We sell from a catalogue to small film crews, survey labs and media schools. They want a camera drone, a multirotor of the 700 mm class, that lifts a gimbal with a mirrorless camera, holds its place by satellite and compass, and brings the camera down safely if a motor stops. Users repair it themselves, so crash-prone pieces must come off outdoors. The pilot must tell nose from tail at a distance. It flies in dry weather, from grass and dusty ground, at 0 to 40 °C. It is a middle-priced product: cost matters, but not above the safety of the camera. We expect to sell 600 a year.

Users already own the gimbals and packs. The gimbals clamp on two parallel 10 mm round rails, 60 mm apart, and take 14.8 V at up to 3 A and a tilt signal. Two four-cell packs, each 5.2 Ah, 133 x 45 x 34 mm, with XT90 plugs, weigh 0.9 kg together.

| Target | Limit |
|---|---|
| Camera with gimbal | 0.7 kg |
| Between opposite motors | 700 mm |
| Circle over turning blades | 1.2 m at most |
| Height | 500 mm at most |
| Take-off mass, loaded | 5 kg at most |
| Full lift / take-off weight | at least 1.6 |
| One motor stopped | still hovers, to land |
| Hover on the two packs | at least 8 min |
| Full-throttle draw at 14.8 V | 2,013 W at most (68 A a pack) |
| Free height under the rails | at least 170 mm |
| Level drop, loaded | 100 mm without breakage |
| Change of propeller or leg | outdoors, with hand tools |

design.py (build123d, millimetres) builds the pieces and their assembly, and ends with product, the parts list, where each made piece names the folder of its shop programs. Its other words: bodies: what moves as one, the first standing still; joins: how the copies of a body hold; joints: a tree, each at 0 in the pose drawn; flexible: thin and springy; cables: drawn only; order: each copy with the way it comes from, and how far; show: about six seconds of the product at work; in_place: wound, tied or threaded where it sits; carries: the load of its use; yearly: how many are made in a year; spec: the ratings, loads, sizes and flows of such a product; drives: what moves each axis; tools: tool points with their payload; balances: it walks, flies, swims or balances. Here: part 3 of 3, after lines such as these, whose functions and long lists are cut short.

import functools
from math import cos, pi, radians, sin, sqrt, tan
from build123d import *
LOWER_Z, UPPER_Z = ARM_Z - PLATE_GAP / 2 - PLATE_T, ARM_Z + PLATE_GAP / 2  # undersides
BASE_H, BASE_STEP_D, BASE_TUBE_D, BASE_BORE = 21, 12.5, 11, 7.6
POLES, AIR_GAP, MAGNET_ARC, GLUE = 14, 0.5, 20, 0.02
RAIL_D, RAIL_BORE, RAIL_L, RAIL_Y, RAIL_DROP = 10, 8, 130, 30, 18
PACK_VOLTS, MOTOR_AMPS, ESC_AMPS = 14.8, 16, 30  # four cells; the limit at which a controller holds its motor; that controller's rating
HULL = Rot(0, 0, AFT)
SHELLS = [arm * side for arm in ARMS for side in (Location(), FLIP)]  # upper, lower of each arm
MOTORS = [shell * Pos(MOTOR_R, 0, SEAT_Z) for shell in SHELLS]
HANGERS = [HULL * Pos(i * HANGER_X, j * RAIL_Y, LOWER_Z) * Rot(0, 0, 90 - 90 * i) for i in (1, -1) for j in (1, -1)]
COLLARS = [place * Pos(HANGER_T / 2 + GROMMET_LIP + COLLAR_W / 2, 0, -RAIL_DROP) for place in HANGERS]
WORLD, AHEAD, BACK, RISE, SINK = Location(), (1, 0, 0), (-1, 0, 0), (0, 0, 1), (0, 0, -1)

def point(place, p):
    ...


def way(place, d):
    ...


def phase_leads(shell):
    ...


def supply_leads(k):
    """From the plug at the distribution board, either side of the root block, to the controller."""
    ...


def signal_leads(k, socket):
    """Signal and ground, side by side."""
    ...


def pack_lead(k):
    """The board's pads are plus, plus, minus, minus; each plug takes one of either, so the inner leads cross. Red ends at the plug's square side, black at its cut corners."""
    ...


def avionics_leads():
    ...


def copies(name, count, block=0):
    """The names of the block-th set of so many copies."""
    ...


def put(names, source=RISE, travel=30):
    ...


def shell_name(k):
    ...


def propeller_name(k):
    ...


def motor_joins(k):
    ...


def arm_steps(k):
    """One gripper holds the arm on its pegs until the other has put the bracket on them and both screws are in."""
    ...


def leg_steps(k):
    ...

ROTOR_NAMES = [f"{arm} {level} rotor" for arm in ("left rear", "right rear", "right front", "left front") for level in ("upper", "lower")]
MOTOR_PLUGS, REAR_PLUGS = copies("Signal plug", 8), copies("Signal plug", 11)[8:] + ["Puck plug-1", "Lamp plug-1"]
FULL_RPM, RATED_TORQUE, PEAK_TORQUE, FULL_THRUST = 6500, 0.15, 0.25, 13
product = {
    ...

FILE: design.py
    # Every screw in a metal thread that has no locknut gets medium threadlocker
    "joins": [*[join for k in range(8) for join in motor_joins(k)],
              *[[name, f"Leg-{k + 1}", join] for k in range(4) for name in copies("Foot sleeve", 2, k) for join in ("press", "glue")],
              *[[f"Grommet-{k + 1}", f"Rail hanger-{k + 1}", "snap"] for k in range(4)],
              *[[f"Payload rail-{k % 2 + 1}", f"Grommet-{k + 1}", "press"] for k in range(4)],
              *[[f"Rail collar-{k + 1}", f"Payload rail-{k % 2 + 1}", "clamp"] for k in range(4)],
              *[[f"Strap-{strap}", f"Strap loop-{loop}", "tie"] for strap, loop in ((1, 1), (1, 4), (2, 2), (2, 3))],  # turned round the bar and closed by hook and loop
              *[[name, "Distribution board-1", "tie"] for name in copies("Cable tie", 2)],
              *[[name, "Battery deck-1", "glue"] for name in copies("Grip pad", 2)],
              *[[name, "Flight controller-1", "press"] for name in MOTOR_PLUGS + REAR_PLUGS],  # held by the spring of their contacts
              *[[plug, socket, "press"] for plug, socket in zip(copies("Controller plug", 8), copies("Controller socket", 8))],  # the plug's pins are sprung
              *[[name, "Distribution board-1", "solder"] for name in copies("Controller socket", 8)],
              *[[name, "Lower plate-1", "glue"] for name in ("Receiver-1", "Regulator-1", "Payload socket-1")],  # double-sided tape
              ["Damping pad-1", "Distribution board-1", "glue"], ["Flight controller-1", "Damping pad-1", "glue"],
              ["Lamp pad-1", "Lower plate-1", "glue"], ["Status lamp-1", "Lamp pad-1", "glue"],
              ["Cable wrap-1", "Mast rod-1", "press"],  # shrunk on by heat
              ["Puck base-1", "Mast head-1", "glue"], ["Satellite module-1", "Puck base-1", "glue"], ["Puck cover-1", "Puck base-1", "glue"]],
    "joints": [{"name": name, "type": "hinge", "on": "frame", "moves": name, "at": point(motor, (0, 0, BASE_H / 2)), "axis": way(motor, RISE)} for name, motor in zip(ROTOR_NAMES, MOTORS)],
    "drives": [{"joint": name, "by": [f"Stator-{k + 1}", f"Magnet-{k * POLES + 1}"], "rated": RATED_TORQUE, "peak": PEAK_TORQUE, "speed": FULL_RPM * 6} for k, name in enumerate(ROTOR_NAMES)],
    "tools": [{"on": "Payload rail-1", "at": [0, 0, LOWER_Z - RAIL_DROP], "payload_kg": 0.7}],
    "balances": True,
    "cables": [*[lead for shell in SHELLS for lead in phase_leads(shell)], *[lead for k in range(8) for lead in supply_leads(k)],
               *[lead for k, socket in enumerate((0, 1, 7, 6, 4, 5, 2, 3)) for lead in signal_leads(k, socket)], *[pack_lead(k) for k in range(4)], *avionics_leads()],
    "order": [
        {"put": ["Lower plate-1"]}, put(copies("Standoff", 16), RISE, 10), put(copies("Lower plate screw", 16), SINK, 15),
        put(copies("Rail hanger", 4), SINK, 10), put(copies("Hanger screw", 8), RISE, 15), put(copies("Hanger nut", 8), SINK, 10),
        *[put(f"Grommet-{k + 1}", way(place, BACK), 10) for k, place in enumerate(HANGERS)],
        {"group": "board", "steps": [{"put": ["Distribution board-1"]}, put(copies("Controller socket", 8), RISE, 10)]},
        put(copies("Board spacer", 4), RISE, 10), put("@board"), put(copies("Board screw", 4), RISE, 15), put(copies("Board nut", 4), SINK, 10),
        {"put": copies("Cable tie", 2), "in_place": "threaded"}, put(["Receiver-1", "Regulator-1", "Lamp pad-1"]), put("Status lamp-1"), put("Payload socket-1", SINK, 10),
        *[step for k in range(4) for step in arm_steps(k)],
        put("Damping pad-1"), put("Flight controller-1"), put(MOTOR_PLUGS, way(HULL, BACK), 10), put(REAR_PLUGS, way(HULL, AHEAD), 10),
        {"group": "deck", "steps": [{"put": ["Battery deck-1"]}, put(copies("Strap loop", 4), RISE, 10), put(copies("Loop screw", 8), SINK, 10), put(copies("Grip pad", 2), RISE, 10)]},
        {"group": "roof", "steps": [{"put": ["Upper plate-1"]}, put(copies("Deck spacer", 4), RISE, 10), put("@deck", RISE, 15), put(copies("Deck screw", 4), RISE, 20), put(copies("Deck nut", 4), SINK, 10),
                                    put("Mast foot-1", RISE, 10), put(copies("Mast screw", 4)), put(copies("Mast nut", 4), SINK, 10)]},
        put("@roof", RISE, 40), put(copies("Upper plate screw", 16) + copies("Root screw", 4), RISE, 15), put(copies("Arm lock", 4), RISE, 10), put(copies("Lock screw", 4), RISE, 20),
        put(copies("Battery plug", 2)), put("Mast rod-1", RISE, 15), put("Cable wrap-1", RISE, 90), put("Mast head-1", RISE, 15), put(copies("Mast grub screw", 2), way(HULL, AHEAD), 10),
        {"group": "puck", "steps": [{"put": ["Puck base-1"]}, put("Satellite module-1", RISE, 10), put("Puck cover-1", RISE, 15)]}, put("@puck", RISE, 10),
        *[step for k in range(4) for step in leg_steps(k)], put(copies("Payload rail", 2), way(HULL, BACK), RAIL_L),
        *[put(f"Rail collar-{k + 1}", way(place, AHEAD), 22) for k, place in enumerate(COLLARS)], put(copies("Collar screw", 4), SINK, 15),
        {"put": copies("Strap", 2), "in_place": "threaded"},
        *[put([name(k) for k in range(level, 8, 2)], source, 25) for level, source in enumerate((RISE, SINK)) for name in (propeller_name, lambda k: f"Prop washer-{k + 1}", lambda k: f"Prop nut-{k + 1}")],
    ],
    "show": [{"move": {name: 360 for name in ROTOR_NAMES}, "seconds": 1.5},
             {"move": {name: 2160 for name in ROTOR_NAMES}, "seconds": 2.5, "steady": True},
             {"move": {name: 3960 - 720 * (k % 2) for k, name in enumerate(ROTOR_NAMES)}, "seconds": 2, "steady": True}],
    "carries": [{"on": copies("Payload rail", 2), "newtons": 7}, {"on": ["Battery deck-1"], "newtons": 9}],
    "spec": {"grams": 2360,
             "volts": PACK_VOLTS, "watts": round(8 * MOTOR_AMPS * PACK_VOLTS),
             "loads": [{"on": shell_name(0), "newtons": 2 * FULL_THRUST, "way": list(RISE), "at": point(MOTORS[0], (0, 0, 0))}]},  # both rotors of an arm, taken at one seat
}
